Children of eight and over who build with our metal construction range want a model that drives. We need a tracked crawler kit in perforated metal: an open-cab vehicle, built at home with the range's tools, that runs straight forward and back on smooth indoor floors. It has a roof and a steering wheel that turns by hand but need not steer. Its pieces should be usable in other builds, and anything electrical should reach the child ready wired.

We will sell 30,000 a year. Factory cost should stay under US$9 without cells, tooling included.

We are a toy works with press, moulding, coating and assembly shops. Around us are the usual suppliers of laser-cut, turned, die-cast, printed, rubber, spring, wire and electrical goods.

| Subject | Target or limit |
|---|---|
| Size, everything included | 140 × 90 × 105 mm high |
| Mass with cells | 350 g at most |
| Supply | two AA cells (IEC LR6, up to 14.5 × 50.5 mm), 3 V, changed without tools |
| Speed on a level floor | 0.1 to 0.3 m/s |
| Slope | climbs 10° |
| Running time | 3 hours on alkaline cells |
| Control | forward, stop and reverse from one control |
| Cab | room for a figure 30 mm tall, 25 mm wide and 15 mm deep |
| Hand push on the middle of the roof | 30 N without a lasting bend |
| Range hole system | 4.2 mm holes, 12.7 mm apart |
| Range fasteners | M3.5 pan-head bolts 6, 12 and 25 mm long; nuts 6 mm across flats, 2.8 mm high |
| Range screwdriver | 3 mm shank |
| Safety | ISO 8124-1 and IEC 62115, including a motor held still with the power on |

---

**1. What the floor and the hand ask**

At the 350 g limit the vehicle weighs 3.4 N, so a 10° slope takes 3.4 × sin 10° = 0.6 N. Bending two rubber tracks takes more. I allow 0.9 N for that, to be tested, so the tracks must pull about 1.5 N.

The hand is harder on the frame than the floor is. It pushes the roof with 30 N, may push the steering wheel with 10 N, and can hold the tracks still.

**2. One motor for both tracks**

Two motors would let it steer. They would also need a second gearbox and more switching, and would about double the current. The brief asks only for straight running, and the cost aim settles it: one motor turns one rear axle, which drives both tracks. The front axle idles in the lowest holes of a U-bracket.

The axles are 3.5 mm steel, 80 mm long, with one flat. The wheelbase is 89.8 mm.

**3. Tracks that hold by stretch**

A toothed track would need a sprocket and a tensioner. I use plain grooved wheels, 24 mm across, and a rubber loop moulded to 248.7 mm inside. The path round the wheels is 2 × 89.8 + π × 24 = 255 mm, so the loop stretches 2.5% and tensions itself. A guide rib 1.6 mm wide and 1.4 mm high runs in a groove 1.8 mm deep.

Each wheel grips its axle through a keyed rubber bush with a D-shaped bore, so a child can push it on and pull it off.

**4. The battery goes outside the cab**

The box is 72 × 35 × 17 mm and stands on a 3.4 mm pad. Inside the cab, 38 mm wide between its posts, it would leave 38 − 20.4 = 17.6 mm, and the figure needs 25 mm. So it hangs on edge outside the far wall, where its lid slides off to the rear.

Two things follow:
- The box stands over the far track. Spacers 14 mm long lift the deck and leave 11 mm between them. Without the lift, the box would reach 3 mm into the track.
- About 65 g hangs 32 mm off centre, which moves the centre of mass 65 × 32 / 297 = 7 mm. The far track stands 30 mm out and the near one 26.6 mm, so the mass stays well between them.

**5. Thin steel on the range's grid**

Strips and brackets are DC01, 12 mm wide but for the motor bracket's 15 mm stem. The motor bracket and the floor rails are 1.2 mm thick, the rest 0.8 mm. On brackets with outside faces at ±19.8 mm, the holes nearest a bend sit 7.1 mm from its outside. This puts their bolts at ±12.7 mm, on the grid.

A push over the posts puts 15 N down each one, 6.7 mm off the line of its web. That gives 15 × 6.7 / 0.83 = 121 MPa at a hole, below the 140 MPa at which soft DC01 starts to yield.

The motor bracket is the weak piece. With 30 N on the middle of the roof, the rear axle carries 30 × 38.1 / 89.8 = 12.7 N. This acts 27.9 mm from the bracket's narrowest section, 11.6 mm of steel beside its spare hole. In 0.8 mm steel that would be 12.7 × 27.9 / 1.24 = 286 MPa, and the bracket would bend. In 1.2 mm steel it is 12.7 × 27.9 / 2.78 = 127 MPa. With about 1.5 N of the vehicle's own weight added, it is 142 MPa.

The floor rails would be next to bend. With half the push on the posts, 25.4 mm behind the rear legs, two 0.8 mm rails would see 15 × 25.4 / 1.66 = 230 MPa. Two 1.2 mm rails see 15 × 25.4 / 3.74 = 102 MPa. Spacer, nose bracket, rail and nut then take 7 + 0.8 + 1.2 + 2.8 = 11.8 mm of the 12 mm nose bolts.

One gauge would be cheaper, but the brief allows no lasting bend, so I accept a second coil of steel and about 12 g. The bracket has no margin in soft DC01: before release, it needs thicker steel or a wider stem, and a frame must take 30 N on the roof and spring back.

**6. Four gears on two lines**

A 130-size motor at 7,800 rpm must come down to about 150 rpm. A worm would do it in one step, but at about 35% efficiency it would pull only 0.9 N.

I use a 9-tooth pinion on a 28-tooth crown gear, then spur pairs of 10:34, 18:26 and 10:34, 51.9:1 in all. Each spur pair adds up to 44 teeth of module 0.5, so all share one 11 mm centre distance. They stack on two lines: a 2 mm pin and the output hub.

- Torque at the axle, at 65% efficiency: 0.0006 × 51.9 × 0.65 = 0.020 N·m running and 0.074 N·m stalled.
- Pull: 0.020 / 0.0125 = 1.6 N, against the 1.5 N needed.
- Speed: 15.7 rad/s × 12.5 mm = 0.2 m/s.
- Last tooth, stalled: 74 / 8.5 = 8.7 N. With a form factor of 0.35, that is 8.7 / (2.1 × 0.5 × 0.35) = 24 MPa, against acetal's 60 MPa or so. Its 10-tooth PA6 mate, at a form factor near 0.2, sees 41 MPa. Damp PA6 yields near 45 MPa, so the margin is thin and is to be tested in a stall.
- Bearings: the hub turns in greased plain seats in the case, rubbing at only 45 mm/s; wear is to be tested.

Acetal and PA6 alternate, so each mesh pairs unlike plastics. The motor lies lengthwise, which keeps the case 19 mm wide. Case, two bracket legs and a nut then take 19 + 2.4 + 2.8 = 24.2 mm of the range's 25 mm bolt.

**7. Forward, stop and reverse without a circuit board**

A two-pole slide switch with crossed links reverses the motor, and its centre position opens both poles. A resettable fuse holds 0.4 A and trips at 0.8 A. The motor draws 0.38 A at rated torque and 0.75 A stalled in this circuit, so most fuses trip on a stall but some may not.

Two 1.2 mm leads leave the box, drop behind the far wall, pass through a clip under a nose bracket and enter the gear case. A shallow notch in each housing squeezes them against pulling.

**8. Making 30,000 a year**

- Flat steel pieces: one vehicle has 107 holes in its roof, strips and brackets. Laser cutting pays for each hole, while a die pierces a whole flat strip in one stroke. The pieces are tumbled and powder coated. The long floor rails are brushed instead, being too slender to tumble.
- Brackets: progressive dies.
- Cab floor: polypropylene sheet on a steel-rule die.
- Housings, wheels and spacers: moulded ABS with draft. Gears are moulded too.
- Tracks, bushes and collars: press-moulded rubber.
- Axles: headed from wire, ground flat on one side, nickel plated.
- Contacts: stamped brass. Springs: coiled steel.
- Bought: motor, switch, fuse, capacitor, gear pin and fasteners.

**9. Building and service**

1. The works closes the gear motor and battery box and joins them by their leads.
2. The child bolts rails and floor through the long spacers to the axle brackets. The far rear bolt also takes the small bracket for the battery box.
3. Nose brackets, clip and steering follow, then posts, nose strips, roof and side strips. The screwdriver reaches the steering column and post-foot bolts through the hole above each.
4. Gear motor and battery box are bolted on, and cells and lid go in.
5. Axles, spacers, collars and wheels go on, and the tracks are stretched over last.

The lid's two guide grooves differ, 1.4 and 2.2 mm, so it goes on one way only. Once these units are off the vehicle, four screws open the gear case and two open the switch end.

**10. Check against the brief**

- Size: met, about 122 × 80 × 92 mm of 140 × 90 × 105 mm.
- Mass: met by estimate, 297 g, at most 327 g of 350 g.
- Supply and cell change: met, two AA cells under a sliding lid.
- Speed: met by calculation, 0.2 m/s at the motor's 7,800 rpm, within 0.1 to 0.3 m/s.
- Straight running: to be tested. If the heavier far side makes it veer, the tracks must be re-spaced.
- Slope: to be tested. The margin rests on the track loss: above 1.0 N, the band must be thinner.
- Running time: to be tested. About 2 Ah / 0.28 A gives 7 hours, against 3.
- Control: met, one slider. The steering wheel turns on its bolt, and the wiring comes joined.
- Cab: met. There is 34 mm under the lowest roof bolt, 31 mm between side bolts and 25 mm fore and aft.
- Roof push: not shown. At 30 N the motor bracket reaches 142 MPa, over soft DC01's 140 MPa, and must be stiffened before the test.
- Hole system: met in the steel pieces. The floor sheet's slots are 4 mm wide, which still passes the bolts but misses 4.2 mm; they must be widened.
- Fasteners and screwdriver: met, but for five washers and a locking patch on the steering wheel's bolt, which the buyer has yet to allow. The tightest joint is the steering wheel's, where the 12 mm bolt ends flush with its nut.
- Safety: to be tested. If the fuse holds on a stall, the motor can may reach about 80 °C inside its case. A fuse that trips on every stall has to be found.
- Cost: not costed. Parts, work and tooling must be priced against the US$9. One motor, no circuit board and shared spacers and brackets serve it; the second steel gauge adds to it.

Other weak spots: the gear case clears the floor by only 1 to 2 mm, so it will drag on carpet. The offset battery loads the far track more.

design.py (build123d, millimetres) builds the pieces and their assembly, and ends with product, the parts list, where each made piece names the folder of its shop programs. Its other words: bodies: what moves as one, the first standing still; joins: how the copies of a body hold; joints: a tree, each at 0 in the pose drawn; holds_by: the pair that keeps a setting, or hand, or load; stops: copies that meet at the end of a range; couples: gears, screws, belts and cables; followers: pushed along until they touch; rolls: how it runs on the floor; cables: drawn only; order: each copy with the way it comes from, and how far; show: about six seconds of the product at work; comes_out: pulls right out; along: threaded on before the wire is fixed; limbs: a latch, tab or flap that bends as part of its piece; yearly: how many are made in a year; spec: the ratings, loads, sizes and flows of such a product; drives: what moves each axis. Part 1 of 2:

FILE: design.py
"""Tracked crawler, built from a perforated-steel construction set. The front axle is at x = 0 and the rear is +x."""
import math

from build123d import *

# The strip system
PITCH = 12.7
HOLE = 4.2
STRIP_W = 12
SHEET = 0.8
HEAVY_SHEET = 1.2  # floor rails and motor bracket, which would bend under a push on the roof in the thinner steel
BEND_R = 0.8
EDGE = 7.1  # from the outside of a bend to the first hole
WEB_HALF = PITCH + EDGE  # half the outside of a three-hole web
RAIL_HOLES, SIDE_HOLES, NOSE_HOLES = 9, 7, 3
ROOF_HOLES, ROOF_R = (3, 7), 5.5
FLOOR_L, FLOOR_W, FLOOR_T, FLOOR_CORNER = 5 * PITCH, 2 * PITCH + STRIP_W, 0.4, 1
FLOOR_SLOT = (6.6, 4, 0.8)  # length, width, corner radius
SMALL_U_HALF = 8.1
BOLT_PLAY = 0.25  # how far a bolt can stand off centre in a coated hole
BRACKET_SETBACK = 18  # motor bracket, from its cross bar to its legs
BRACKET_STEM, BRACKET_BLEND, BRACKET_RELIEF = 15, 2, 0.8
BRACKET_TAB = PITCH  # the spare hole in the stem

# Fasteners: JIS B 1111 pan heads, DIN 934 nuts, ISO 7089 washers
THREAD, THREAD_PITCH = 3.5, 0.6
SHORT_BOLT, MEDIUM_BOLT, LONG_BOLT = 6, 12, 25
HEAD_D, HEAD_H = 6, 2.3
NUT_AF, NUT_H = 6, 2.8
WASHER_D, WASHER_BORE, WASHER_T = 9, 4.3, 0.8
SCREW_D, SCREW_L, SCREW_HEAD_D, SCREW_HEAD_H = 2, 10, 3.8, 1.6

# Mouldings
WALL = 1.2
DRAFT = 1
CORE_DRAFT = 0.6
SHUT_OFF_DRAFT = 3  # where the mould's halves shut on each other
LEAD_IN = 0.3
PLAY = 0.2
SPACER_D, SPACER_BORE = 9.5, 3.8
LONG_SPACER, SHORT_SPACER = 14, 7
HELM_D, HELM_RIM, HELM_RISE = 17, 2.2, 10  # steering wheel: outside, rim section, rim above the hub's foot
HELM_HUB_D, HELM_HUB_L = 7, 8.4
HELM_SPOKES, HELM_SPOKE_W, HELM_SPOKE_T = 3, 2, 1.6
CLIP_D, CLIP_EYE, CLIP_T, CLIP_DROP = 10, 6, 1.8, 7.5
CLIP_SEAT, CLIP_STEM, CLIP_SLIT, CLIP_BARB, CLIP_NOSE, CLIP_MOUTH = 6.4, 3.7, 1.8, 0.45, 2.2, 1
CLIP_WINDOW = (4.2, 2.2, 0.6)  # width, height, corner radius

# Running gear
AXLE_D, AXLE_L, AXLE_FLAT = 3.5, 80, 0.5
AXLE_NEAR_END = -36.5
WHEEL_D, WHEEL_W, WHEEL_LIP, WHEEL_WEB, WHEEL_DISH_D = 24, 11, 1.3, 1.6, 17
WHEEL_EDGE_R, WHEEL_DISH_R = 0.4, 1.2
GROOVE_W, GROOVE_DEPTH = 2.4, 1.8
HUB_D, HUB_L = 11, 5
BUSH_D = 8.5
BUSH_GRIP = 0.2  # the rubber is drawn this far into hub and axle
KEY_W, KEY_H, KEY_L = 1.4, 0.7, 3.5
COLLAR_L = 3.5
TRACK_W, TRACK_BAND = 12, 0.8
TRACK_STRETCH = 1  # the band is drawn this far into the wheels: a loop of 248.7, stretched 3.3% to 257 on a frame with centred bolts
CLEATS, CLEAT_FOOT, CLEAT_TOP, CLEAT_H = 48, 3, 2.4, 1.2
CLEAT_START = 2.9
GUIDE_W, GUIDE_H = 1.6, 1.4
NEAR_TRACK, FAR_TRACK = -26.6, 30  # the far track stands further out, under the battery box

# Gear case. Its origin is on the output axis, X points to the rear and Z to the cover
CASE_W, CASE_H, CASE_NOSE, CASE_CORNER = 19, 22.6, -55.4, 4
CASE_SEAM = 4.6
CASE_SIDE, CASE_AXLE_HOLE = 1.1, 4.4
MOUNT_X = -22
CASE_SCREWS = [(-52.6, 8.5), (-52.6, -8.5), (-6.6, 10.4), (-6.6, -10.4)]
SCREW_BOSS_R, SCREW_PILOT, SCREW_CLEAR, SCREW_RECESS, SCREW_SINK = 2.3, 1.65, 2.2, 4.4, 1.2
PILOT_DEPTH = 7.3
CASE_INSIDE = CASE_W / 2 - WALL
SEAT_FLOOR = CASE_W / 2 - 0.8
LIP_T, LIP_PLAY, LIP_L = 0.9, 0.1, 4
LEAD_D = 1.2
LEAD_NOTCH = 0.9  # its depth: the other shell squeezes the leads' insulation by a quarter

# Motor, size 130, and gear train, module 0.5; heights are Z in the case
MOTOR_D, MOTOR_FLATS, MOTOR_L, MOTOR_CAP = 20.1, 15.1, 25, 5
MOTOR_BOSS_D, MOTOR_BOSS_L, MOTOR_SHAFT_D, MOTOR_SHAFT_L = 6.1, 1.6, 2, 9
MOTOR_TAG_Y, MOTOR_TAG_L = 4.6, 2.6
MOTOR_X, MOTOR_Z = -25.4, -0.5
MOTOR_RPM, MOTOR_RATED, MOTOR_STALL, TRAIN_EFFICIENCY = 7800, 0.0006, 0.0022, 0.65
MODULE, PRESSURE_ANGLE, SHIFT, THINNING = 0.5, 20, 0.35, 0.05
PINION_TEETH, CROWN_TEETH, SMALL_TEETH, LARGE_TEETH, SECOND_TEETH, THIRD_TEETH = 9, 28, 10, 34, 18, 26
# Tooth forms as (shift, addendum, dedendum) in modules: long teeth keep a contact ratio over 1.2 with all play taken up
PINION_FORM, SMALL_FORM, LARGE_FORM, MIDDLE_FORM = (SHIFT, 0.95, 1.35), (SHIFT, 0.95, 1.55), (-SHIFT, 1.25, 1.25), (0, 1.1, 1.35)
PINION_L = 5
PIN_X = -MODULE * (SMALL_TEETH + LARGE_TEETH) / 2
PIN_D, PIN_L = 2, 16  # ISO 2338
PIN_TOP = SEAT_FLOOR - PLAY  # the pin is pressed in to this height, so its length may stray by 0.5 either way
PIN_BORE, PIN_BOSS_D = 2.1, 4.4
CRUSH_RIBS, CRUSH_RIB_D, CRUSH_BORE = 3, 0.6, 1.9  # the ribs give as the pin is pressed in, and spare the boss
PINION_BORE = 1.9
SLEEVE_D, SLEEVE_SEAT, SEAT_BOSS_D, AXLE_PLAY = 5.7, 5.85, 7.9, 0.05
END_FLOAT, CROWN_FLOAT = 0.15, 0.05
CROWN_BACK, CROWN_ROOT, CROWN_TIP, CROWN_IN, CROWN_OUT = -4.75, -3.55, -2.4, 6.8, 7.9
CROWN_PAD = (1, 3)
SECOND_BACK, SECOND_FACE = -1.9, 0.3
THIRD_BACK, THIRD_FACE = 2.8, 4.3
OUTPUT_BACK, OUTPUT_WEB, OUTPUT_FACE, OUTPUT_DISH_D = 4.6, 5.6, 6.7, 12.4

# Battery box. Its origin is under the cap end, X points to the rear and Z to the lid
BOX_L, BOX_W, BOX_H, BOX_R, BOX_SEAM = 72, 35, 17, 5, 9
CAP_L = 15
BOX_HOLES = (50.2 - 2 * PITCH, 50.2)
PAD_W, PAD_H, PAD_FROM, PAD_TO = 10, 3.4, 18, 67  # the pad stands the box clear of the side strip's bolt heads
PAD_DRAFT, PAD_WALL = 3, 1.4
CELL_D, CELL_L, CELL_NUB_D, CELL_NUB_L = 14.3, 50.3, 5.1, 1.2  # IEC LR6
CELL_Y, CELL_Z = 7.3, 8.4
BAY_HALF, BAY_FROM, BAY_TO, BULKHEAD = 14.7, CAP_L, BOX_L - 1.6, 1.2
SKIRT = 1
RAIL_NECK, RAIL_TOP, RAIL_FLARE, LUG_L = 15.5, 12.4, 0.6, 8
RAIL_GROOVES = {1: 1.4, -1: 2.2}  # unlike on the two sides, so that the lid goes on one way round only
LID_END_HALF = RAIL_NECK - LEAD_IN
TONGUE_W, TONGUE_T, TONGUE_ROOT, TONGUE_PAD, TONGUE_GAP = 4, 1.2, 24, 2, 1
TONGUE_Z = BOX_H - WALL - TONGUE_GAP - TONGUE_T
BARB_W, BARB_H, BARB_LAND, BARB_HOLD, BARB_LEAD, BARB_PLAY = 2.8, 0.75, 0.4, 55, 30, 0.05  # it opens at about 6 N and shuts at about 3
BARB_X = BAY_FROM - BULKHEAD + BARB_PLAY
GRIP_RIBS, GRIP_PITCH, GRIP_L, GRIP_FROM, GRIP_ARROW = 6, 2.2, 13, 22, (3.5, 9)
CONTACT_T, CONTACT_W, CONTACT_UP, CONTACT_CORNER, CONTACT_BEND_R = 0.4, 9, 4, 1, 0.4
TAG_W, TAG_L, TAG_Y, TAG_HOLE = 3.2, 4.6, 5.6, 1.5
LANCE_W, LANCE_L, LANCE_ROOT, LANCE_RISE, LANCE_RECESS, SHEARED = 3, 3, -5.5, 8, 0.5, 0.05
DIMPLE_D, DIMPLE_H = 3, 0.5
SPRING_D, SPRING_WIRE, SPRING_COILS, SPRING_FREE, SPRING_SEAT_H = 5, 0.4, 3, 9, 0.9  # it presses with 4.6 N
SPRING_FITTED = BAY_TO - BAY_FROM - 2 * CONTACT_T - DIMPLE_H - CELL_L
SPRING_SEAT_D = SPRING_D - 2 * SPRING_WIRE - 0.1  # the gap takes the solder
KEEPER_H, KEEPER_LAP = 6, 0.8
SWITCH_X, SWITCH_TOP, SWITCH_TRAVEL = 6.7, 11, 2
SWITCH_BODY, SWITCH_EARS, SWITCH_EAR_T, SWITCH_LEVER = (6, 15, 4), 23, 0.5, (2, 2.6, 6)
SWITCH_ROW, SWITCH_STEP, SWITCH_PIN = 1.5, 4.2, (0.4, 1.4, 3.5)
PILLAR_D, CAP_PILLAR_D, CAP_SCREW_Z, CAP_PILOT = 6.4, 4, 5.6, 5.2
KNOB, KNOB_RISE, SLIDER_FLANGE = (4, 5), 2, (6.4, 14, 1)
OVERTRAVEL, SOCKET_PLAY = 0.4, 0.15
FUSE_D, FUSE_T, FUSE_PITCH, FUSE_WIRE, FUSE_LEG = 7.4, 3, 5.1, 0.5, 4.6
FUSE_AT = (11.3, 0, 7.4)  # beside the switch's metal frame, 1 mm clear of the tray
SLIDER_Z = BOX_H - WALL - PLAY - SLIDER_FLANGE[2]
SLIDER_SOCKET = SWITCH_TOP + SWITCH_LEVER[2] - SLIDER_Z

# Where things stand
TRACK_R = WHEEL_D / 2 + TRACK_BAND
AXLE_Z = TRACK_R + CLEAT_H
CHASSIS_Z = AXLE_Z + WEB_HALF
RAIL_Z = CHASSIS_Z + LONG_SPACER
DECK_Z = RAIL_Z + HEAVY_SHEET
POST_Z = DECK_Z + FLOOR_T
WAIST_Z = POST_Z + WEB_HALF
ROOF_Z = WAIST_Z + WEB_HALF
NOSE_Z = DECK_Z + SHORT_SPACER
STEER_Z = NOSE_Z + SHEET + SHORT_SPACER
# The tracks pull the motor bracket and the gear case forward in their holes; with centred bolts the wheelbase is 1 mm longer
REAR_LEG_X = 4 * PITCH - BOLT_PLAY
MOUNT_AT = REAR_LEG_X - BOLT_PLAY + BRACKET_SETBACK
WHEELBASE = MOUNT_AT - 2 * BOLT_PLAY - MOUNT_X
POST_X = 6 * PITCH
FLOOR_X = 49.5
SIDE_SHIFT = -0.5  # the side strips sit forward in their holes, to meet the nose strips

BOTTOM = (Align.CENTER, Align.CENTER, Align.MIN)
TOP = (Align.CENTER, Align.CENTER, Align.MAX)


def slope(angle):
    return math.tan(math.radians(angle))


# ---------------------------------------------------------------- steel pieces

def flat_strip(holes, sheet=SHEET):
    with BuildPart() as strip:
        with BuildSketch():
            SlotCenterToCenter((holes - 1) * PITCH, STRIP_W)
            with GridLocations(PITCH, PITCH, holes, 1):
                Circle(HOLE / 2, mode=Mode.SUBTRACT)
        extrude(amount=sheet)
    return strip.part


def make_floor_rail():
    return flat_strip(RAIL_HOLES, HEAVY_SHEET)


def make_side_strip():
    return flat_strip(SIDE_HOLES)


def make_nose_strip():
    return flat_strip(NOSE_HOLES)


def make_roof():
    rows, holes = ROOF_HOLES
    with BuildPart() as roof:
        with BuildSketch():
            RectangleRounded((holes - 1) * PITCH + STRIP_W, (rows - 1) * PITCH + STRIP_W, ROOF_R)
            with GridLocations(PITCH, PITCH, holes, rows):
                Circle(HOLE / 2, mode=Mode.SUBTRACT)
        extrude(amount=SHEET)
    return roof.part


def floor_slots():
    return [(i * PITCH, j * PITCH) for i in range(-2, 3) for j in (-1, 0, 1) if j or abs(i) == 2]


def make_floor_sheet():
    with BuildPart() as floor:
        with BuildSketch():
            RectangleRounded(FLOOR_L, FLOOR_W, FLOOR_CORNER)
            with Locations(*floor_slots()):
                RectangleRounded(*FLOOR_SLOT, mode=Mode.SUBTRACT)
        extrude(amount=FLOOR_T)
    return floor.part


# Bent strips: half the outside width, the web's holes along Y, the legs' holes above the web's outside
ANGLE_STRIP = (WEB_HALF, (-PITCH, 0, PITCH), (EDGE,))
U_BRACKET = (WEB_HALF, (-PITCH, 0, PITCH), (EDGE, EDGE + PITCH))
SMALL_U_BRACKET = (SMALL_U_HALF, (0,), (EDGE,))
MOTOR_FORK = (CASE_W / 2 + HEAVY_SHEET, (), (WEB_HALF - PITCH / 2, WEB_HALF + PITCH / 2), HEAVY_SHEET)


def bent_strip(half, web_holes, leg_holes, sheet=SHEET):
    with BuildPart() as strip:
        with BuildSketch(Plane.YZ) as section:
            Rectangle(2 * half, leg_holes[-1], align=(Align.CENTER, Align.MIN))
            fillet(section.vertices().group_by(Axis.Y)[0], BEND_R + sheet)
            with Locations((0, sheet)):
                RectangleRounded(2 * (half - sheet), 2 * leg_holes[-1], BEND_R, align=(Align.CENTER, Align.MIN), mode=Mode.SUBTRACT)
        extrude(amount=STRIP_W / 2, both=True)
        for face in (half - sheet, -half):
            with BuildSketch(Plane.XZ.offset(face)):
                with Locations((0, leg_holes[-1])):
                    Circle(STRIP_W / 2)
            extrude(amount=sheet)
        with BuildSketch(Plane.XZ):
            with Locations(*[(0, z) for z in leg_holes]):
                Circle(HOLE / 2)
        extrude(amount=half, both=True, mode=Mode.SUBTRACT)
        for y in web_holes:
            with Locations((0, y, 0)):
                Cylinder(HOLE / 2, sheet, align=BOTTOM, mode=Mode.SUBTRACT)
    return strip.part


def make_angle_strip():
    return bent_strip(*ANGLE_STRIP)


def make_u_bracket():
    return bent_strip(*U_BRACKET)


def make_small_u_bracket():
    return bent_strip(*SMALL_U_BRACKET)


def motor_bracket_holes():
    return [(-BRACKET_SETBACK, y) for y in (-PITCH, 0, PITCH)] + [(BRACKET_TAB - BRACKET_SETBACK, 0)]


def make_motor_bracket():
    fork = bent_strip(*MOTOR_FORK)
    with BuildPart() as bracket:
        add(fork)
        with BuildSketch() as base:
            with Locations((-BRACKET_SETBACK, 0)):
                SlotCenterToCenter(2 * PITCH, STRIP_W, rotation=90)
                Rectangle(BRACKET_SETBACK - STRIP_W / 2, BRACKET_STEM, align=(Align.MIN, Align.CENTER))
            Rectangle(STRIP_W, CASE_W - 2 * BEND_R)
            for end, radius in ((0, BRACKET_BLEND), (-1, BRACKET_RELIEF)):
                corners = ShapeList(v for v in base.vertices() if abs(abs(v.Y) - BRACKET_STEM / 2) < 0.01 and v.X < 0)
                fillet(corners.group_by(Axis.X)[end], radius)
        extrude(amount=HEAVY_SHEET)
        with Locations(*motor_bracket_holes()):
            Cylinder(HOLE / 2, HEAVY_SHEET, align=BOTTOM, mode=Mode.SUBTRACT)
    return bracket.part


def d_section(grow=0):
    """The axle's section, grown all round; the flat faces +Y."""
    with BuildSketch() as section:
        Circle(AXLE_D / 2 + grow)
        with Locations((0, AXLE_D / 2 - AXLE_FLAT + grow)):
            Rectangle(2 * AXLE_D, AXLE_D, align=(Align.CENTER, Align.MIN), mode=Mode.SUBTRACT)
    return section.sketch


def make_axle():
    with BuildPart() as axle:
        Cylinder(AXLE_D / 2, AXLE_L, align=BOTTOM)
        chamfer(axle.edges().filter_by(GeomType.CIRCLE), LEAD_IN)
        with Locations((0, AXLE_D / 2 - AXLE_FLAT, 0)):
            Box(AXLE_D, AXLE_D, AXLE_L, align=(Align.CENTER, Align.MIN, Align.MIN), mode=Mode.SUBTRACT)
    return axle.part


# ---------------------------------------------------------------- small mouldings and running gear

def spacer(length):
    outer, inner, lean = SPACER_D / 2, SPACER_BORE / 2, length * slope(CORE_DRAFT)
    with BuildPart() as tube:
        with BuildSketch(Plane.XZ) as section:
            Polygon((inner, 0), (outer - lean, 0), (outer, length), (inner + lean, length), align=None)
            chamfer(section.vertices().sort_by(Axis.X)[:3], LEAD_IN)
        revolve(axis=Axis.Z)
    return tube.part


def make_long_spacer():
    return spacer(LONG_SPACER)


def make_short_spacer():
    return spacer(SHORT_SPACER)


def helm_spoke_line():
    """The middle of the dished spokes as (radius, height), at the hub and at the rim."""
    return (HELM_HUB_D / 2 - 0.4, HELM_HUB_L - HELM_SPOKE_T / 2), ((HELM_D - HELM_RIM) / 2, HELM_RISE)


def make_steering_wheel():
    (r0, z0), (r1, z1) = helm_spoke_line()
    half, lean = HELM_SPOKE_T / 2, HELM_HUB_L * slope(CORE_DRAFT)
    with BuildPart() as helm:
        with BuildSketch(Plane.XZ):
            Polygon((r0, z0 - half), (r1, z1 - half), (r1, z1 + half), (r0, z0 + half), align=None)
        revolve(axis=Axis.Z)
        with BuildSketch():
            with PolarLocations(0, HELM_SPOKES):
                Rectangle(HELM_D / 2, HELM_SPOKE_W, align=(Align.MIN, Align.CENTER))
        extrude(amount=2 * HELM_RISE, mode=Mode.INTERSECT)
        with BuildSketch(Plane.XZ):
            Polygon((SPACER_BORE / 2, 0), (HELM_HUB_D / 2 - lean, 0), (HELM_HUB_D / 2, HELM_HUB_L), (SPACER_BORE / 2 + lean, HELM_HUB_L), align=None)
        revolve(axis=Axis.Z)
        with Locations(Location((0, 0, z1), (0, 0, 60))):
            Torus(r1, HELM_RIM / 2)
    return helm.part


def make_wire_clip():
    """It hangs under a strip whose underside is Y = 0; the split stem snaps through a hole."""
    stem, barb, grip = CLIP_STEM / 2, CLIP_STEM / 2 + CLIP_BARB, SHEET + PLAY
    with BuildPart() as clip:
        with BuildSketch():
            with Locations((0, -CLIP_DROP)):
                Circle(CLIP_D / 2)
            Rectangle(CLIP_SEAT, CLIP_DROP, align=(Align.CENTER, Align.MAX))
            Polygon((-stem, 0), (stem, 0), (stem, grip), (barb, grip), (barb, grip + 0.4), (stem - 0.2, grip + CLIP_NOSE),
                    (0.2 - stem, grip + CLIP_NOSE), (-barb, grip + 0.4), (-barb, grip), (-stem, grip), align=None)
            with Locations((0, -CLIP_DROP)):
                Circle(CLIP_EYE / 2, mode=Mode.SUBTRACT)
                Rectangle(CLIP_D, CLIP_MOUTH, align=(Align.MIN, Align.CENTER), mode=Mode.SUBTRACT)  # the leads snap in sideways
            with Locations((0, grip)):
                SlotOverall(2 * (grip + CLIP_DROP - CLIP_EYE / 2 - WALL), CLIP_SLIT, rotation=90, mode=Mode.SUBTRACT)
            with Locations((0, CLIP_EYE / 2 + WALL - CLIP_DROP)):  # a window makes the legs springy below their shoulders
                RectangleRounded(*CLIP_WINDOW, align=(Align.CENTER, Align.MIN), mode=Mode.SUBTRACT)
        extrude(amount=CLIP_T)
    return clip.part


def make_wheel():
    rim, face, web, hub = WHEEL_D / 2, WHEEL_W / 2, WHEEL_WEB / 2, HUB_L / 2
    with BuildPart() as wheel:
        with BuildSketch(Plane.XZ) as section:
            Polygon((BUSH_D / 2, 0), (rim - GROOVE_DEPTH, 0), (rim - GROOVE_DEPTH, GROOVE_W / 2 - 0.3), (rim, GROOVE_W / 2), (rim, face),
                    (rim - WHEEL_LIP, face), (WHEEL_DISH_D / 2, web), (HUB_D / 2 + 0.4, web), (HUB_D / 2, hub),
                    (BUSH_D / 2 + LEAD_IN, hub), (BUSH_D / 2, hub - LEAD_IN), align=None)
            fillet(section.vertices().group_by(Axis.Y)[-1], WHEEL_EDGE_R)
            fillet(section.vertices().sort_by_distance((WHEEL_DISH_D / 2, web))[0], WHEEL_DISH_R)
            for corner in ((HUB_D / 2 + 0.4, web), (HUB_D / 2, hub), (rim - GROOVE_DEPTH, GROOVE_W / 2 - 0.3)):
                fillet(section.vertices().sort_by_distance(corner)[0], WHEEL_EDGE_R)
            mirror(about=Plane.XZ)
        revolve(axis=Axis.Z)
        with Locations((0, 0, -hub)):  # two keys for the bush
            with PolarLocations(BUSH_D / 2 - KEY_H, 2):
                Box(KEY_H + 0.5, KEY_W, KEY_L, align=(Align.MIN, Align.CENTER, Align.MIN))
    return wheel.part


def rubber_ring(length):
    bore = d_section(-BUSH_GRIP)
    with BuildPart() as ring:
        Cylinder(BUSH_D / 2 + BUSH_GRIP, length)
        chamfer(ring.edges().filter_by(GeomType.CIRCLE), LEAD_IN)
        extrude(bore, length, both=True, mode=Mode.SUBTRACT)
    return ring.part


def make_wheel_bush():
    ring = rubber_ring(HUB_L)
    with BuildPart() as bush:
        add(ring)
        with Locations((0, 0, -HUB_L / 2)):  # keyways
            with PolarLocations(BUSH_D / 2 - KEY_H, 2):
                Box(2 * KEY_H, KEY_W, KEY_L, align=(Align.MIN, Align.CENTER, Align.MIN), mode=Mode.SUBTRACT)
    return bush.part


def make_collar():
    return rubber_ring(COLLAR_L)


def cleat_places():
    """Evenly round the outside of the band, with Y pointing outward."""
    arc = math.pi * TRACK_R
    places = []
    for k in range(CLEATS // 2):
        run = CLEAT_START + k * (WHEELBASE + arc) / (CLEATS // 2)
        turn = math.degrees(max(run - WHEELBASE, 0) / TRACK_R)
        place = Pos(min(run, WHEELBASE) - WHEELBASE / 2, 0) * Rot(0, 0, -turn) * Pos(0, TRACK_R)
        places += [place, Rot(0, 0, 180) * place]
    return places


def make_track():
    inside = WHEEL_D - 2 * TRACK_STRETCH
    with BuildPart() as track:
        with BuildSketch():
            SlotCenterToCenter(WHEELBASE, 2 * TRACK_R)
            with Locations(*cleat_places()):
                Polygon((-CLEAT_FOOT / 2, -0.2), (CLEAT_FOOT / 2, -0.2), (CLEAT_TOP / 2, CLEAT_H), (-CLEAT_TOP / 2, CLEAT_H), align=None)
            SlotCenterToCenter(WHEELBASE, inside, mode=Mode.SUBTRACT)
        extrude(amount=TRACK_W / 2, both=True)
        with BuildSketch():
            SlotCenterToCenter(WHEELBASE, WHEEL_D)
            SlotCenterToCenter(WHEELBASE, inside - 2 * GUIDE_H, mode=Mode.SUBTRACT)
        extrude(amount=GUIDE_W / 2, both=True)
    return track.part


# ---------------------------------------------------------------- gear motor

def case_outline():
    with BuildSketch() as outline:
        Rectangle(-CASE_NOSE, CASE_H, align=(Align.MAX, Align.CENTER))
        fillet(outline.vertices().group_by(Axis.X)[0], CASE_CORNER)
        Circle(CASE_H / 2)
        with Locations(*CASE_SCREWS[2:]):
            Circle(SCREW_BOSS_R)
        fillet([v for v in outline.vertices() if abs(v.X - CASE_SCREWS[2][0]) < SCREW_BOSS_R], 2)
    return outline.sketch


def case_room(boss_r):
    """The room at the seam: motor bay and gear bay, less the bolt sleeves and screw bosses."""
    half, nose, sleeve = CASE_H / 2 - CASE_SIDE, CASE_NOSE + WALL, 2 * (MOUNT_X - MOTOR_X - PLAY)
    with BuildSketch() as room:
        Rectangle(-nose, 2 * half, align=(Align.MAX, Align.CENTER))
        Circle(half)
        for side in (1, -1):
            with Locations((MOUNT_X, side * (MOTOR_BOSS_D / 2 + PLAY + half / 2))):
                RectangleRounded(sleeve, half, 2, mode=Mode.SUBTRACT)
            with Locations((MOTOR_X - MOTOR_L - PLAY, side * (MOTOR_TAG_Y + 0.8 + half / 2))):
                RectangleRounded(half, half, 1, align=(Align.MAX, Align.CENTER), mode=Mode.SUBTRACT)
        with Locations(*CASE_SCREWS[2:]):
            Circle(boss_r, mode=Mode.SUBTRACT)
    return room.sketch


def hub_round(diameter, foot):
    """The output hub, or a seat for it: this diameter under the output wheel, and narrower by the draft down to its foot."""
    length = OUTPUT_BACK - foot
    with BuildPart() as hub:
        with Locations((0, 0, foot)):
            Cone(diameter / 2 - length * slope(CORE_DRAFT), diameter / 2, length, align=BOTTOM)
    return hub.part


def mount_holes():
    return [(MOUNT_X, PITCH / 2), (MOUNT_X, -PITCH / 2)]


def motor_pads():
    return [(MOTOR_X - 4, 0), (MOTOR_X - MOTOR_L + MOTOR_CAP + 2, 0)]


def make_gear_case():
    outline, room, seat = case_outline(), case_room(SCREW_BOSS_R), hub_round(SLEEVE_SEAT, -SEAT_FLOOR)
    seam, floor = Plane.XY.offset(CASE_SEAM), Plane.XY.offset(-CASE_INSIDE)
    depth = CASE_SEAM + CASE_W / 2
    with BuildPart() as case:
        extrude(seam * outline, -depth, taper=DRAFT)
        fillet(case.faces().sort_by(Axis.Z)[0].edges(), 0.8)
        extrude(seam * room, WALL - depth, taper=CORE_DRAFT, mode=Mode.SUBTRACT)
        with BuildSketch(floor):  # pads under the motor's flat
            with Locations(*motor_pads()):
                Rectangle(1, 10)
        extrude(amount=CASE_INSIDE + MOTOR_Z - MOTOR_FLATS / 2)
        with BuildSketch(floor):  # the output seat, whose rear half rises to carry the second gear
            Circle(SEAT_BOSS_D / 2 + 0.1)
        extrude(amount=CASE_INSIDE + SECOND_BACK - END_FLOAT, taper=CORE_DRAFT)
        with Locations((-1, 0, CROWN_BACK - 0.4)):
            Box(SEAT_BOSS_D / 2, 2 * SEAT_BOSS_D, 4, align=(Align.MAX, Align.CENTER, Align.MIN), mode=Mode.SUBTRACT)
        add(seat, mode=Mode.SUBTRACT)
        Cylinder(CASE_AXLE_HOLE / 2, CASE_W, mode=Mode.SUBTRACT)
        with BuildSketch(floor):  # a boss that grips the gear pin, and a pad that backs the crown's rim under the motor's pinion
            with Locations((PIN_X, 0)):
                Circle(PIN_BOSS_D / 2)
            with Locations((PIN_X - CROWN_IN, 0)):
                Rectangle(*CROWN_PAD)
        extrude(amount=CASE_INSIDE + CROWN_BACK - CROWN_FLOAT, taper=DRAFT)
        with BuildSketch(floor):  # the pin's hole, with crush ribs and a coned mouth
            with Locations((PIN_X, 0)):
                Circle(PIN_BORE / 2)
                with PolarLocations((CRUSH_BORE + CRUSH_RIB_D) / 2, CRUSH_RIBS):
                    Circle(CRUSH_RIB_D / 2, mode=Mode.SUBTRACT)
        extrude(amount=CASE_INSIDE, mode=Mode.SUBTRACT)
        with Locations((PIN_X, 0, CROWN_BACK - CROWN_FLOAT)):
            Cone(CRUSH_BORE / 2 - LEAD_IN, CRUSH_BORE / 2 + LEAD_IN, 2 * LEAD_IN, align=TOP, mode=Mode.SUBTRACT)
        with Locations(*[(x, y, -CASE_W / 2) for x, y in mount_holes()]):
            Cone(HOLE / 2 - 0.1, HOLE / 2 - 0.1 + depth * slope(CORE_DRAFT), depth, align=BOTTOM, mode=Mode.SUBTRACT)
        with Locations(*[(x, y, CASE_SEAM) for x, y in CASE_SCREWS]):
            Cone(SCREW_PILOT / 2 - PILOT_DEPTH * slope(CORE_DRAFT), SCREW_PILOT / 2, PILOT_DEPTH, align=TOP, mode=Mode.SUBTRACT)
        with Locations((CASE_NOSE, 0, CASE_SEAM)):  # the notch that grips the leads
            Box(3 * WALL, 2 * (LEAD_D + PLAY), LEAD_NOTCH, align=TOP, mode=Mode.SUBTRACT)
    return case.part


def cover_lip():
    """The section of the lips that lead the cover into the case, as (distance from the middle, Z)."""
    wall, foot = CASE_H / 2 - CASE_SIDE, CASE_SEAM - WALL
    outer, inner = wall - LIP_PLAY, wall - LIP_PLAY - LIP_T
    return [(inner, foot), (outer - LEAD_IN, foot), (outer, foot + 2 * LEAD_IN), (outer, CASE_SEAM), (wall + PLAY, CASE_SEAM),
            (wall + PLAY, CASE_INSIDE), (inner - (CASE_INSIDE - foot) * slope(CORE_DRAFT), CASE_INSIDE)]


def make_gear_cover():
    outline, room = case_outline(), case_room(SCREW_RECESS / 2 + 0.8)
    seam, ceiling = Plane((0, 0, CASE_SEAM), x_dir=(1, 0, 0), z_dir=(0, 0, -1)), Plane.XY.offset(CASE_INSIDE)
    depth, bay_end = CASE_W / 2 - CASE_SEAM, MOTOR_X - MOTOR_L - PLAY
    with BuildPart() as cover:
        extrude(seam * outline, -depth, taper=DRAFT)
        fillet(cover.faces().sort_by(Axis.Z)[-1].edges(), 0.8)
        extrude(seam * room, WALL - depth, taper=CORE_DRAFT, mode=Mode.SUBTRACT)
        with BuildSketch(ceiling):  # pads over the motor's flat, and a rib under the notches of the front screws
            with Locations(*motor_pads()):
                Rectangle(1, 10)
            with Locations(*[(bay_end, y) for _, y in CASE_SCREWS[:2]]):
                Rectangle(2 * WALL, SCREW_RECESS)
        extrude(amount=MOTOR_Z + MOTOR_FLATS / 2 - CASE_INSIDE)
        for x, boss_d, seat_d, runs_on in ((0, SEAT_BOSS_D, SLEEVE_SEAT, OUTPUT_WEB), (PIN_X, PIN_BOSS_D, PIN_BORE, OUTPUT_FACE)):
            mouth = runs_on + END_FLOAT  # coned seats for the output hub and the gear pin
            with Locations((x, 0, mouth)):
                Cylinder(boss_d / 2, CASE_INSIDE - mouth, align=BOTTOM)
                Cylinder(seat_d / 2, SEAT_FLOOR - mouth, align=BOTTOM, mode=Mode.SUBTRACT)
                Cone(seat_d / 2 + LEAD_IN, seat_d / 2, LEAD_IN, align=BOTTOM, mode=Mode.SUBTRACT)
        with BuildSketch(Plane.XZ.rotated((0, 0, -80))):  # one lip in the round end
            Polygon(*cover_lip(), align=None)
        revolve(axis=Axis.Z, revolution_arc=160)
        with BuildSketch(Plane.YZ.offset(bay_end + LIP_PLAY)):  # and one in each front corner of the motor bay
            Polygon(*cover_lip(), align=None)
            mirror(about=Plane.YZ)
        extrude(amount=LIP_L, dir=(1, 0, 0))
        with BuildSketch(Plane.YZ.offset(bay_end + LIP_PLAY)):  # above the seam these two run on into the screw bosses
            Polygon(*cover_lip(), align=None)
            mirror(about=Plane.YZ)
            Rectangle(CASE_H, 2 * CASE_SEAM, mode=Mode.SUBTRACT)
        extrude(amount=PLAY, dir=(-1, 0, 0))
        Cylinder(CASE_AXLE_HOLE / 2, CASE_W, mode=Mode.SUBTRACT)
        with Locations(*[(x, y, CASE_SEAM) for x, y in mount_holes()]):
            Cone(HOLE / 2 + depth * slope(CORE_DRAFT), HOLE / 2, depth, align=BOTTOM, mode=Mode.SUBTRACT)
        with Locations(*CASE_SCREWS):
            Cylinder(SCREW_CLEAR / 2, CASE_W, mode=Mode.SUBTRACT)
        with BuildSketch(Plane.XY.offset(CASE_W / 2)):  # notches for the screw heads, open to the edge
            for x, y in CASE_SCREWS:
                way = math.copysign(135 if x < MOUNT_X else 90, y)
                with Locations(Location((x, y), way)):
                    SlotCenterPoint((SCREW_RECESS / 2, 0), (0, 0), SCREW_RECESS)
        extrude(amount=-SCREW_SINK, mode=Mode.SUBTRACT)
    return cover.part


def involute(angle):
    return math.tan(angle) - angle


def tooth_half_angle(teeth, shift, radius):
    """Half the angle that an involute tooth takes up at this radius; below the base circle its flank is radial."""
    pitch_r, alpha = MODULE * teeth / 2, math.radians(PRESSURE_ANGLE)
    thickness = MODULE * (math.pi / 2 + 2 * shift * math.tan(alpha)) - THINNING
    return thickness / (2 * pitch_r) + involute(alpha) - involute(math.acos(min(pitch_r * math.cos(alpha) / radius, 1)))


def spur_outline(teeth, shift, addendum, dedendum, gap_on_x=False):
    """Involute teeth."""
    pitch_r = MODULE * teeth / 2
    root, tip = pitch_r + MODULE * (shift - dedendum), pitch_r + MODULE * (shift + addendum)
    start = max(root, pitch_r * math.cos(math.radians(PRESSURE_ANGLE)))
    radii = [start + (tip - start) * f for f in (0, 0.15, 0.4, 0.7, 1)]
    point = lambda r, angle: (r * math.cos(angle), r * math.sin(angle))
    step, foot = 2 * math.pi / teeth, tooth_half_angle(teeth, shift, root)
    with BuildSketch() as gear:
        with BuildLine():
            for k in range(teeth):
                middle = (k + 0.5 * gap_on_x) * step
                flanks = [[point(r, middle + side * tooth_half_angle(teeth, shift, r)) for r in radii] for side in (-1, 1)]
                for side, flank in zip((-1, 1), flanks):
                    Spline(*flank)
                    if start > root:
                        Line(point(root, middle + side * foot), flank[0])
                ThreePointArc(flanks[0][-1], point(tip, middle), flanks[1][-1])
                ThreePointArc(point(root, middle + foot), point(root, middle + step / 2), point(root, middle + step - foot))
        make_face()
    return gear.sketch


def crown_tooth_section(radius):
    """At each radius a crown tooth is the rack tooth that rolls on the motor's pinion there."""
    rolling = radius * PINION_TEETH / CROWN_TEETH
    flank = math.tan(math.acos(MODULE * PINION_TEETH / 2 * math.cos(math.radians(PRESSURE_ANGLE)) / rolling))
    half = math.pi * radius / CROWN_TEETH - rolling * tooth_half_angle(PINION_TEETH, SHIFT, rolling) - THINNING
    root, tip = (half + (MOTOR_Z - z - rolling) * flank for z in (CROWN_ROOT, CROWN_TIP))
    return [(-root, CROWN_ROOT), (root, CROWN_ROOT), (tip, CROWN_TIP), (-tip, CROWN_TIP)]


def make_motor_pinion():
    teeth = spur_outline(PINION_TEETH, *PINION_FORM)
    with BuildPart() as pinion:
        extrude(teeth, PINION_L)
        Cylinder(PINION_BORE / 2, PINION_L, align=BOTTOM, mode=Mode.SUBTRACT)
        chamfer(pinion.faces().sort_by(Axis.Z)[0].inner_wires()[0].edges(), PLAY)
    return pinion.part


def make_crown_gear():
    teeth = spur_outline(SMALL_TEETH, *SMALL_FORM)
    with BuildPart() as tooth:
        for radius in (CROWN_IN, CROWN_OUT - 0.1):
            with BuildSketch(Plane.YZ.offset(radius)):
                Polygon(*crown_tooth_section(radius), align=None)
        loft()
    with BuildPart() as gear:
        with Locations((0, 0, CROWN_BACK)):
            Cylinder(CROWN_OUT, CROWN_ROOT - CROWN_BACK, align=BOTTOM)
        with PolarLocations(0, CROWN_TEETH, start_angle=180 / CROWN_TEETH):
            add(tooth.part)
        extrude(Plane.XY.offset(CROWN_ROOT) * teeth, THIRD_BACK - END_FLOAT - CROWN_ROOT)
        Cylinder(PIN_BORE / 2, CASE_W, mode=Mode.SUBTRACT)
    return gear.part


def make_second_gear():
    wheel, pinion = spur_outline(LARGE_TEETH, *LARGE_FORM, gap_on_x=True), spur_outline(SECOND_TEETH, *MIDDLE_FORM, gap_on_x=True)
    bore = hub_round(SLEEVE_SEAT, -CASE_INSIDE)
    with BuildPart() as gear:
        extrude(Plane.XY.offset(SECOND_BACK) * wheel, SECOND_FACE - SECOND_BACK)
        extrude(Plane.XY.offset(SECOND_FACE) * pinion, OUTPUT_BACK - END_FLOAT - SECOND_FACE)
        add(bore, mode=Mode.SUBTRACT)
    return gear.part


def make_third_gear():
    wheel, pinion = spur_outline(THIRD_TEETH, *MIDDLE_FORM), spur_outline(SMALL_TEETH, *SMALL_FORM)
    with BuildPart() as gear:
        extrude(Plane.XY.offset(THIRD_BACK) * wheel, THIRD_FACE - THIRD_BACK)
        extrude(Plane.XY.offset(THIRD_FACE) * pinion, OUTPUT_FACE - THIRD_FACE)
        Cylinder(PIN_BORE / 2, CASE_W, mode=Mode.SUBTRACT)
    return gear.part


def make_output_gear():
    end = SEAT_FLOOR - END_FLOAT
    wheel, hub = spur_outline(LARGE_TEETH, *LARGE_FORM, gap_on_x=True), hub_round(SLEEVE_D, -end)
    mouth = (AXLE_PLAY + PLAY, end), (AXLE_PLAY, end - 2 * LEAD_IN)
    bore = [Plane.XY.offset(z) * d_section(grow) for grow, z in (*mouth, *[(grow, -z) for grow, z in reversed(mouth)])]
    with BuildPart() as gear:
        add(hub)
        extrude(Plane.XY.offset(OUTPUT_BACK) * wheel, OUTPUT_FACE - OUTPUT_BACK)
        with Locations((0, 0, OUTPUT_WEB)):  # the wheel is dished, and the cover's seat reaches into it
            Cylinder(OUTPUT_DISH_D / 2, OUTPUT_FACE - OUTPUT_WEB, align=BOTTOM, mode=Mode.SUBTRACT)
            Cone(SLEEVE_D / 2, SLEEVE_D / 2 - (end - OUTPUT_WEB) * slope(CORE_DRAFT), end - OUTPUT_WEB, align=BOTTOM)
        chamfer(gear.edges().group_by(Axis.Z)[0] + gear.edges().group_by(Axis.Z)[-1], END_FLOAT)
        loft(bore, ruled=True, mode=Mode.SUBTRACT)  # a straight D-bore with a lead-in at each end
    return gear.part


# ---------------------------------------------------------------- battery box

def box_shell(start, end, half, height, radius, draft, ends=None):
    """A half of the box's rounded section from its seam to this height, leaning in by the draft; ends: how far each end leans."""
    depth, way = abs(height - BOX_SEAM), math.copysign(1, height - BOX_SEAM)
    lean = depth * slope(draft)
    front, rear = ends or (lean, lean)
    with BuildPart() as shell:
        with BuildSketch(Plane.XY.offset(BOX_SEAM)):
            Polygon((start, -half), (end, -half), (end, half), (start, half), align=None)
        with BuildSketch(Plane.XY.offset(height)):
            Polygon((start + front, lean - half), (end - rear, lean - half), (end - rear, half - lean), (start + front, half - lean), align=None)
        loft(ruled=True)
        fillet([e for e in shell.edges().filter_by(Axis.X) if way * (e.center().Z - BOX_SEAM) > 1], radius)
    return shell.part


def cover_room(start, end):
    return box_shell(start, end, BOX_W / 2 - SKIRT, BOX_H - WALL, BOX_R - WALL, DRAFT)


def cap_room():
    return cover_room(WALL, 3 * CAP_L)


def pillars():
    return [(SWITCH_X, SWITCH_EARS / 2), (SWITCH_X, -SWITCH_EARS / 2)]


def lance_recess():
    """Cored from below into the tray's end wall."""
    ledge = CELL_Z + LANCE_ROOT + LANCE_L + PLAY / 2
    with BuildPart() as recess:
        for depth in (0, ledge):
            back, lean = depth * slope(CORE_DRAFT), depth * slope(SHUT_OFF_DRAFT)
            with BuildSketch(Plane.XY.offset(ledge - depth)):
                with Locations((BAY_TO + LANCE_RECESS + back, 0)):
                    Rectangle(2 * LANCE_RECESS + back + lean, LANCE_W + 2 * (LEAD_IN + lean), align=(Align.MAX, Align.CENTER))
        loft(ruled=True)
    return recess.part

def make_battery_tray():
    ceiling, bead = BOX_H - WALL - PLAY, BOX_W / 2 - SKIRT - PLAY
    outside, recess = box_shell(0, BOX_L, BOX_W / 2, 0, BOX_R, DRAFT), lance_recess()
    inside_lid = box_shell(BAY_FROM - BULKHEAD, BOX_L, bead, ceiling, BOX_R - WALL - PLAY, DRAFT, (0.1, 0.1))
    with BuildPart() as tray:
        add(outside)
        fillet([e for e in tray.edges() if e.center().Z < BOX_SEAM - 0.1 and not 1 < e.center().X < BOX_L - 1], 0.6)
        add(inside_lid)
        with BuildSketch(Plane.XY):  # the mounting pad
            with Locations(((PAD_FROM + PAD_TO) / 2, 0)):
                RectangleRounded(PAD_TO - PAD_FROM, PAD_W, 4)
        extrude(amount=-PAD_H, taper=PAD_DRAFT)
        for start, end, half in ((WALL, BAY_FROM - BULKHEAD, BOX_W / 2 - WALL), (BAY_FROM, BAY_TO, BAY_HALF)):
            with BuildSketch(Plane.XY.offset(WALL)):  # switch room and cell bay
                with Locations(((start + end) / 2, 0)):
                    Rectangle(end - start, 2 * half - 0.2)
            room = extrude(amount=BOX_H, taper=-CORE_DRAFT, mode=Mode.PRIVATE)
            add(room.fillet(BOX_R - WALL - 1 * (half == BAY_HALF), room.edges().filter_by(Axis.X).group_by(Axis.Z)[0]), mode=Mode.SUBTRACT)
        with Locations((BAY_FROM + 1, 0, RAIL_TOP)):  # behind the bulkhead the walls end at the top of the rails
            Box(BOX_L, BOX_W, BOX_H, align=(Align.MIN, Align.CENTER, Align.MIN), mode=Mode.SUBTRACT)
        for side, groove in RAIL_GROOVES.items():  # grooves for the lid's lugs, flared at their mouths
            for x, flare in ((CAP_L, 0), (BAY_TO, 0), (BOX_L, RAIL_FLARE)):
                with BuildSketch(Plane.YZ.offset(x)):
                    with Locations((side * BOX_W / 2, BOX_SEAM + groove / 2)):
                        Rectangle(BOX_W - 2 * (RAIL_NECK - flare), groove + 2 * flare)
            loft(ruled=True, mode=Mode.SUBTRACT)
        with BuildSketch(Plane.XY.offset(BOX_SEAM)):  # the rails' ends are bevelled for the lid's skirts
            Polygon((BAY_TO, bead), (BOX_L, bead - RAIL_FLARE), (BOX_L, bead), align=None)
            mirror(about=Plane.XZ)
        extrude(amount=BOX_H, dir=(0, 0, 1), mode=Mode.SUBTRACT)
        with BuildSketch(Plane.XY.offset(WALL)):  # a trough that cores the pad and sinks the bolt heads below the cells
            with Locations(((PAD_FROM + PAD_TO) / 2, 0)):
                SlotOverall(PAD_TO - PAD_FROM - 2 * PAD_WALL, PAD_W - 2 * PAD_WALL)
        extrude(amount=-PAD_H, taper=PAD_DRAFT, mode=Mode.SUBTRACT)
        with Locations(*[(x, 0) for x in BOX_HOLES]):
            Cylinder(HOLE / 2, PAD_H, align=TOP, mode=Mode.SUBTRACT)
        edge = CELL_Y + CONTACT_W / 2 - KEEPER_LAP
        with BuildSketch(Plane.XY.offset(WALL)):  # keepers over the edges of the contact plates
            for wall, way in ((BAY_FROM, 1), (BAY_TO, -1)):
                for side in (1, -1):
                    with Locations((wall + way * (CONTACT_T + 0.5), side * (edge + BAY_HALF + 0.5) / 2)):
                        Rectangle(1, BAY_HALF + 0.5 - edge)
            with Locations((BAY_FROM + CONTACT_T + 0.5, 0)):
                Rectangle(1, 2 * (CELL_Y - CONTACT_W / 2 + KEEPER_LAP))
        extrude(amount=KEEPER_H, taper=CORE_DRAFT)
        with BuildSketch(Plane.XY.offset(WALL)):  # ribs beside the plates tie the keepers to the walls
            for wall in (BAY_FROM, BAY_TO):
                for side in (1, -1):
                    with Locations((wall, side * (edge + KEEPER_LAP + 0.1 + BAY_HALF + 0.5) / 2)):
                        Rectangle(2 * CONTACT_T + 0.6, BAY_HALF + 0.5 - edge - KEEPER_LAP - 0.1)
            with Locations((BAY_FROM, 0)):
                Rectangle(2 * CONTACT_T + 0.6, 2 * (CELL_Y - CONTACT_W / 2 - 0.1))
        extrude(amount=KEEPER_H, taper=CORE_DRAFT)
        with Locations(*[(BAY_FROM, side * CELL_Y, CELL_Z + TAG_Y - CONTACT_BEND_R) for side in (1, -1)]):  # notches for the tags
            Box(3 * BULKHEAD, TAG_W + 2 * PLAY, BOX_H, align=BOTTOM, mode=Mode.SUBTRACT)
        with Locations((BAY_FROM, 0, TONGUE_Z)):  # a notch for the lid's tongue, whose barb drops behind its sill
            Box(3 * BULKHEAD, TONGUE_W + 2 * RAIL_FLARE, BOX_H, align=BOTTOM, mode=Mode.SUBTRACT)
        add(recess, mode=Mode.SUBTRACT)
        with BuildSketch(Plane.XY.offset(WALL)):  # pillars under the switch's ears
            with Locations(*pillars()):
                Circle(PILLAR_D / 2)
        extrude(amount=SWITCH_TOP - SWITCH_EAR_T - WALL, taper=DRAFT)
        with Locations(*[(x, y, CAP_SCREW_Z) for x, y in pillars()]):  # the cap's screws go in from below
            Cone(SCREW_RECESS / 2, SCREW_RECESS / 2 - CAP_SCREW_Z * slope(DRAFT), CAP_SCREW_Z, align=TOP, mode=Mode.SUBTRACT)
            Cone(SCREW_CLEAR / 2, SCREW_CLEAR / 2 + CAP_SCREW_Z * slope(CORE_DRAFT), CAP_SCREW_Z, align=BOTTOM, mode=Mode.SUBTRACT)
        with Locations((0, 0, BOX_SEAM)):  # the notch that grips the leads
            Box(3 * WALL, 2 * (LEAD_D + PLAY), LEAD_NOTCH, align=TOP, mode=Mode.SUBTRACT)
    return tray.part


def barb_outline():
    """The barb under the lid's tongue as (X, Z), from its holding face to the tongue's tip."""
    heel = BARB_X - BARB_H / slope(BARB_HOLD)
    toe, low = heel - BARB_LAND, TONGUE_Z - BARB_H
    return [(BARB_X, TONGUE_Z), (heel, low), (toe, low), (toe - BARB_H / slope(BARB_LEAD), TONGUE_Z)]


def make_battery_lid():
    outside, room = box_shell(CAP_L, BOX_L, BOX_W / 2, BOX_H, BOX_R, DRAFT), cover_room(0, BOX_L + CAP_L)
    lug, tip = BOX_W / 2 - SKIRT / 2 - RAIL_NECK - PLAY, barb_outline()[-1][0]
    onward = (Align.MIN, Align.CENTER, Align.MIN)
    with BuildPart() as lid:
        add(outside)
        fillet([e for e in lid.edges() if e.center().Z > BOX_SEAM + 0.1 and e.center().X > BOX_L - 1], 0.6)
        with BuildPart(mode=Mode.SUBTRACT):
            add(room)
            with Locations((BOX_L - WALL, 0, RAIL_TOP + PLAY)):  # its end closes the box above the tray's wall
                Box(2 * WALL, 2 * LID_END_HALF, BOX_H, align=onward, mode=Mode.SUBTRACT)
        for side, groove in RAIL_GROOVES.items():  # lugs that run under the tray's rails
            with Locations(*[(x, side * (RAIL_NECK + PLAY + lug / 2), BOX_SEAM) for x in (CAP_L + PLAY + LUG_L / 2, BOX_L - PLAY - LUG_L / 2)]):
                Box(LUG_L, lug, groove - PLAY, align=BOTTOM)
        with Locations((tip, 0, TONGUE_Z)):  # a spring tongue that lies between the cells and reaches under the cap
            Box(TONGUE_ROOT - tip, TONGUE_W, TONGUE_T, align=onward)
        with Locations((TONGUE_ROOT, 0, TONGUE_Z)):
            Box(TONGUE_PAD, TONGUE_W, TONGUE_T + TONGUE_GAP, align=onward)
        with BuildSketch(Plane.XZ):
            Polygon(*barb_outline(), align=None)
        extrude(amount=BARB_W / 2, both=True)
        with BuildSketch(Plane.XY.offset(BOX_H)):  # thumb grip, with an arrow the way it opens
            with Locations(*[(GRIP_FROM + k * GRIP_PITCH, 0) for k in range(GRIP_RIBS)]):
                SlotOverall(GRIP_L, 1, rotation=90)
            with Locations((GRIP_FROM + GRIP_RIBS * GRIP_PITCH, 0)):
                Polygon((0, -GRIP_ARROW[1] / 2), (GRIP_ARROW[0], 0), (0, GRIP_ARROW[1] / 2), align=None)
        extrude(amount=0.4, taper=20)
    return lid.part


def make_switch_cap():
    outside, room = box_shell(0, CAP_L, BOX_W / 2, BOX_H, BOX_R, DRAFT), cap_room()
    with BuildPart() as cap:
        add(outside)
        fillet([e for e in cap.edges() if e.center().Z > BOX_SEAM + 0.1 and e.center().X < 1], 0.6)
        add(room, mode=Mode.SUBTRACT)
        with Locations(*[(x, y, SWITCH_TOP) for x, y in pillars()]):  # screw bosses that clamp the switch's ears
            Cone(CAP_PILLAR_D / 2, CAP_PILLAR_D / 2 + 0.1, BOX_H - WALL - SWITCH_TOP, align=BOTTOM)
            Cone(SCREW_PILOT / 2, SCREW_PILOT / 2 - CAP_PILOT * slope(CORE_DRAFT), CAP_PILOT, align=BOTTOM, mode=Mode.SUBTRACT)
        with BuildSketch(Plane.XY.offset(BOX_H)):  # the slider's window
            with Locations((SWITCH_X, 0)):
                RectangleRounded(KNOB[0] + 2 * PLAY, KNOB[1] + 2 * (SWITCH_TRAVEL + OVERTRAVEL), 0.5)
        extrude(amount=-WALL, mode=Mode.SUBTRACT)
    return cap.part


def make_switch_slider():
    """It sits loose on the switch's lever, and its flange keeps it under the cap. Z = 0 is the underside of the flange."""
    top = SLIDER_FLANGE[2] + PLAY + WALL + KNOB_RISE
    with BuildPart() as slider:
        with BuildSketch():
            RectangleRounded(*SLIDER_FLANGE[:2], 0.8)
        extrude(amount=SLIDER_FLANGE[2])
        with BuildSketch(Plane.XY.offset(SLIDER_FLANGE[2])):
            RectangleRounded(*KNOB, 0.5)
        extrude(amount=top - SLIDER_FLANGE[2], taper=DRAFT)
        with BuildSketch(Plane.YZ):  # finger ridges
            with Locations((0, top)):
                with GridLocations(1.5, 1, 3, 1):
                    Trapezoid(1, 0.4, 55, align=(Align.CENTER, Align.MIN))
        extrude(amount=KNOB[0] / 2 - 0.5, both=True)
        Box(SWITCH_LEVER[0] + SOCKET_PLAY, SWITCH_LEVER[1] + SOCKET_PLAY, SLIDER_SOCKET, align=BOTTOM, mode=Mode.SUBTRACT)
    return slider.part


def contact_plate(width, dimple=None, seat=None, tag=False):
    """Z = 0 lies on the tray's wall, Y = 0 is level with the cells' axes. dimple, seat: the X of a plus pole and of a spring."""
    low = WALL - CELL_Z
    with BuildPart() as plate:
        with BuildSketch():
            with Locations((0, (low + CONTACT_UP) / 2)):
                RectangleRounded(width, CONTACT_UP - low, CONTACT_CORNER)
        extrude(amount=CONTACT_T)
        if dimple is not None:
            for z, mode in ((CONTACT_T, Mode.ADD), (0, Mode.SUBTRACT)):
                with Locations((dimple, 0, z)):
                    Cone(DIMPLE_D / 2 + DIMPLE_H, DIMPLE_D / 2, DIMPLE_H, align=BOTTOM, mode=mode)
        if seat is not None:
            with Locations((seat, 0, 0)):
                Cylinder(SPRING_SEAT_D / 2, CONTACT_T + SPRING_SEAT_H, align=BOTTOM)
                Cylinder((SPRING_SEAT_D - CONTACT_T) / 2, CONTACT_T + SPRING_SEAT_H, align=BOTTOM, mode=Mode.SUBTRACT)
        if tag:  # a solder tag, bent over the bulkhead
            with BuildSketch(Plane.YZ) as section:
                Polygon((CONTACT_UP, 0), (TAG_Y, 0), (TAG_Y, -TAG_L), (TAG_Y + CONTACT_T, -TAG_L), (TAG_Y + CONTACT_T, CONTACT_T), (CONTACT_UP, CONTACT_T), align=None)
                fillet(section.vertices().sort_by_distance((TAG_Y, 0))[0], CONTACT_BEND_R)
                fillet(section.vertices().sort_by_distance((TAG_Y + CONTACT_T, CONTACT_T))[0], CONTACT_BEND_R + CONTACT_T)
            extrude(amount=TAG_W / 2, both=True)
            with Locations((0, TAG_Y, TAG_HOLE - TAG_L)):
                Cylinder(TAG_HOLE / 2, 4 * CONTACT_T, rotation=(90, 0, 0), mode=Mode.SUBTRACT)
        else:  # the die's pilot hole, and a lance that snaps into the tray's wall as the plate bows
            Cylinder(TAG_HOLE / 2, 4 * CONTACT_T, mode=Mode.SUBTRACT)
            upward = (Align.CENTER, Align.MIN, Align.CENTER)
            with Locations((0, LANCE_ROOT, CONTACT_T / 2)):
                Box(LANCE_W, LANCE_L, CONTACT_T, align=upward, mode=Mode.SUBTRACT)
                Cylinder(CONTACT_T / 2, LANCE_W - SHEARED, rotation=(0, 90, 0))
                Box(LANCE_W - SHEARED, LANCE_L, CONTACT_T, rotation=(-LANCE_RISE, 0, 0), align=upward)
    return plate.part


def make_plus_contact():
    return contact_plate(CONTACT_W, dimple=0, tag=True)


def make_minus_contact():
    return contact_plate(CONTACT_W, seat=0, tag=True)


def make_bridge_contact():
    return contact_plate(2 * CELL_Y + CONTACT_W, dimple=CELL_Y, seat=-CELL_Y)


def make_contact_spring():
    with BuildPart() as spring:
        Cylinder(SPRING_D / 2, SPRING_FITTED, align=BOTTOM)
        Cylinder(SPRING_D / 2 - SPRING_WIRE, SPRING_FITTED, align=BOTTOM, mode=Mode.SUBTRACT)
    return spring.part


# ---------------------------------------------------------------- bought parts

def pan_screw(d, length, head_d, head_h, point, tip_d):
    rim = 0.7 * head_h
    with BuildPart() as screw:
        with BuildSketch(Plane.XZ):
            with BuildLine():
                Polyline((0, head_h), (0, -length), (tip_d / 2, -length), (d / 2, point - length), (d / 2, 0), (head_d / 2, 0), (head_d / 2, rim - 0.4))
                TangentArc((head_d / 2, rim - 0.4), (head_d / 2 - 0.4, rim + 0.15), tangent=(0, 1))
                TangentArc((0, head_h), (head_d / 2 - 0.4, rim + 0.15), tangent=(1, 0))
            make_face()
        revolve(axis=Axis.Z)
        for plane in (Plane.XZ, Plane.YZ):  # cross recess
            with BuildSketch(plane):
                Polygon((-0.32 * head_d, head_h), (-0.1 * head_d, 0.2 * head_h), (0.1 * head_d, 0.2 * head_h), (0.32 * head_d, head_h), align=None)
            extrude(amount=0.07 * head_d, both=True, mode=Mode.SUBTRACT)
    return screw.part


def make_bolt(length):
    return pan_screw(THREAD, length, HEAD_D, HEAD_H, 0.4, THREAD - 0.8)


def make_case_screw():
    return pan_screw(SCREW_D, SCREW_L, SCREW_HEAD_D, SCREW_HEAD_H, 1.6, 0.4)


def make_nut():
    with BuildPart() as nut:
        with BuildSketch(Plane.XZ):
            Polygon((THREAD / 2, 0), (NUT_AF / 2 - 0.1, 0), (0.6 * NUT_AF, 0.4), (0.6 * NUT_AF, NUT_H - 0.4), (NUT_AF / 2 - 0.1, NUT_H), (THREAD / 2, NUT_H), align=None)
        revolve(axis=Axis.Z)
        with BuildSketch():
            RegularPolygon(NUT_AF / 2, 6, major_radius=False)
        extrude(amount=NUT_H, mode=Mode.INTERSECT)
    return nut.part


def make_washer():
    with BuildPart() as washer:
        Cylinder(WASHER_D / 2, WASHER_T, align=BOTTOM)
        Hole(WASHER_BORE / 2)
    return washer.part


def make_gear_pin():
    with BuildPart() as pin:
        Cylinder(PIN_D / 2, PIN_L, align=BOTTOM)
        chamfer(pin.edges().filter_by(GeomType.CIRCLE), 0.2)
    return pin.part


def make_motor():
    """Its front is Z = 0, its flats face X, and the tags stand behind it toward -X."""
    with BuildPart() as motor:
        for inset, top, length in ((0, 0, MOTOR_L - MOTOR_CAP), (0.3, MOTOR_CAP - MOTOR_L, MOTOR_CAP)):  # can and end cap
            with BuildSketch(Plane.XY.offset(top)):
                Circle(MOTOR_D / 2 - inset)
                Rectangle(MOTOR_FLATS - 2 * inset, MOTOR_D, mode=Mode.INTERSECT)
            extrude(amount=-length)
        fillet(motor.faces().sort_by(Axis.Z)[-1].edges(), 0.9)
        with Locations((0, 0, -MOTOR_L / 2)):
            Cylinder(MOTOR_BOSS_D / 2, MOTOR_L + 2 * MOTOR_BOSS_L)
        Cylinder(MOTOR_SHAFT_D / 2 + 0.02, 2 * MOTOR_CAP, mode=Mode.SUBTRACT)
        with Locations(*[(LEAD_D / 2 - CASE_SEAM, side * MOTOR_TAG_Y, -MOTOR_L) for side in (1, -1)]):
            Box(2, 0.4, MOTOR_TAG_L, align=TOP)
    return motor.part


def make_motor_shaft():
    with BuildPart() as shaft:
        with Locations((0, 0, MOTOR_SHAFT_L)):
            Cylinder(MOTOR_SHAFT_D / 2, MOTOR_SHAFT_L + MOTOR_CAP - 0.1, align=TOP)
        chamfer(shaft.edges().group_by(Axis.Z)[-1], 0.2)
    return shaft.part


def make_capacitor():
    """A ceramic disc whose legs are splayed to the motor's tags; Z = 0 is where they touch."""
    with BuildPart() as capacitor:
        with Locations((-0.9, 0, -4)):
            Cylinder(2, 1.8, rotation=(0, 90, 0))
        fillet(capacitor.edges().filter_by(GeomType.CIRCLE), 0.6)
        with BuildSketch(Plane.YZ):
            for side in (1, -1):
                with BuildLine() as leg:
                    Line((side * 1, -3.4), (side * MOTOR_TAG_Y, -0.25))
                SlotArc(leg.line.edge(), 0.5)
        extrude(amount=-0.5)
    return capacitor.part
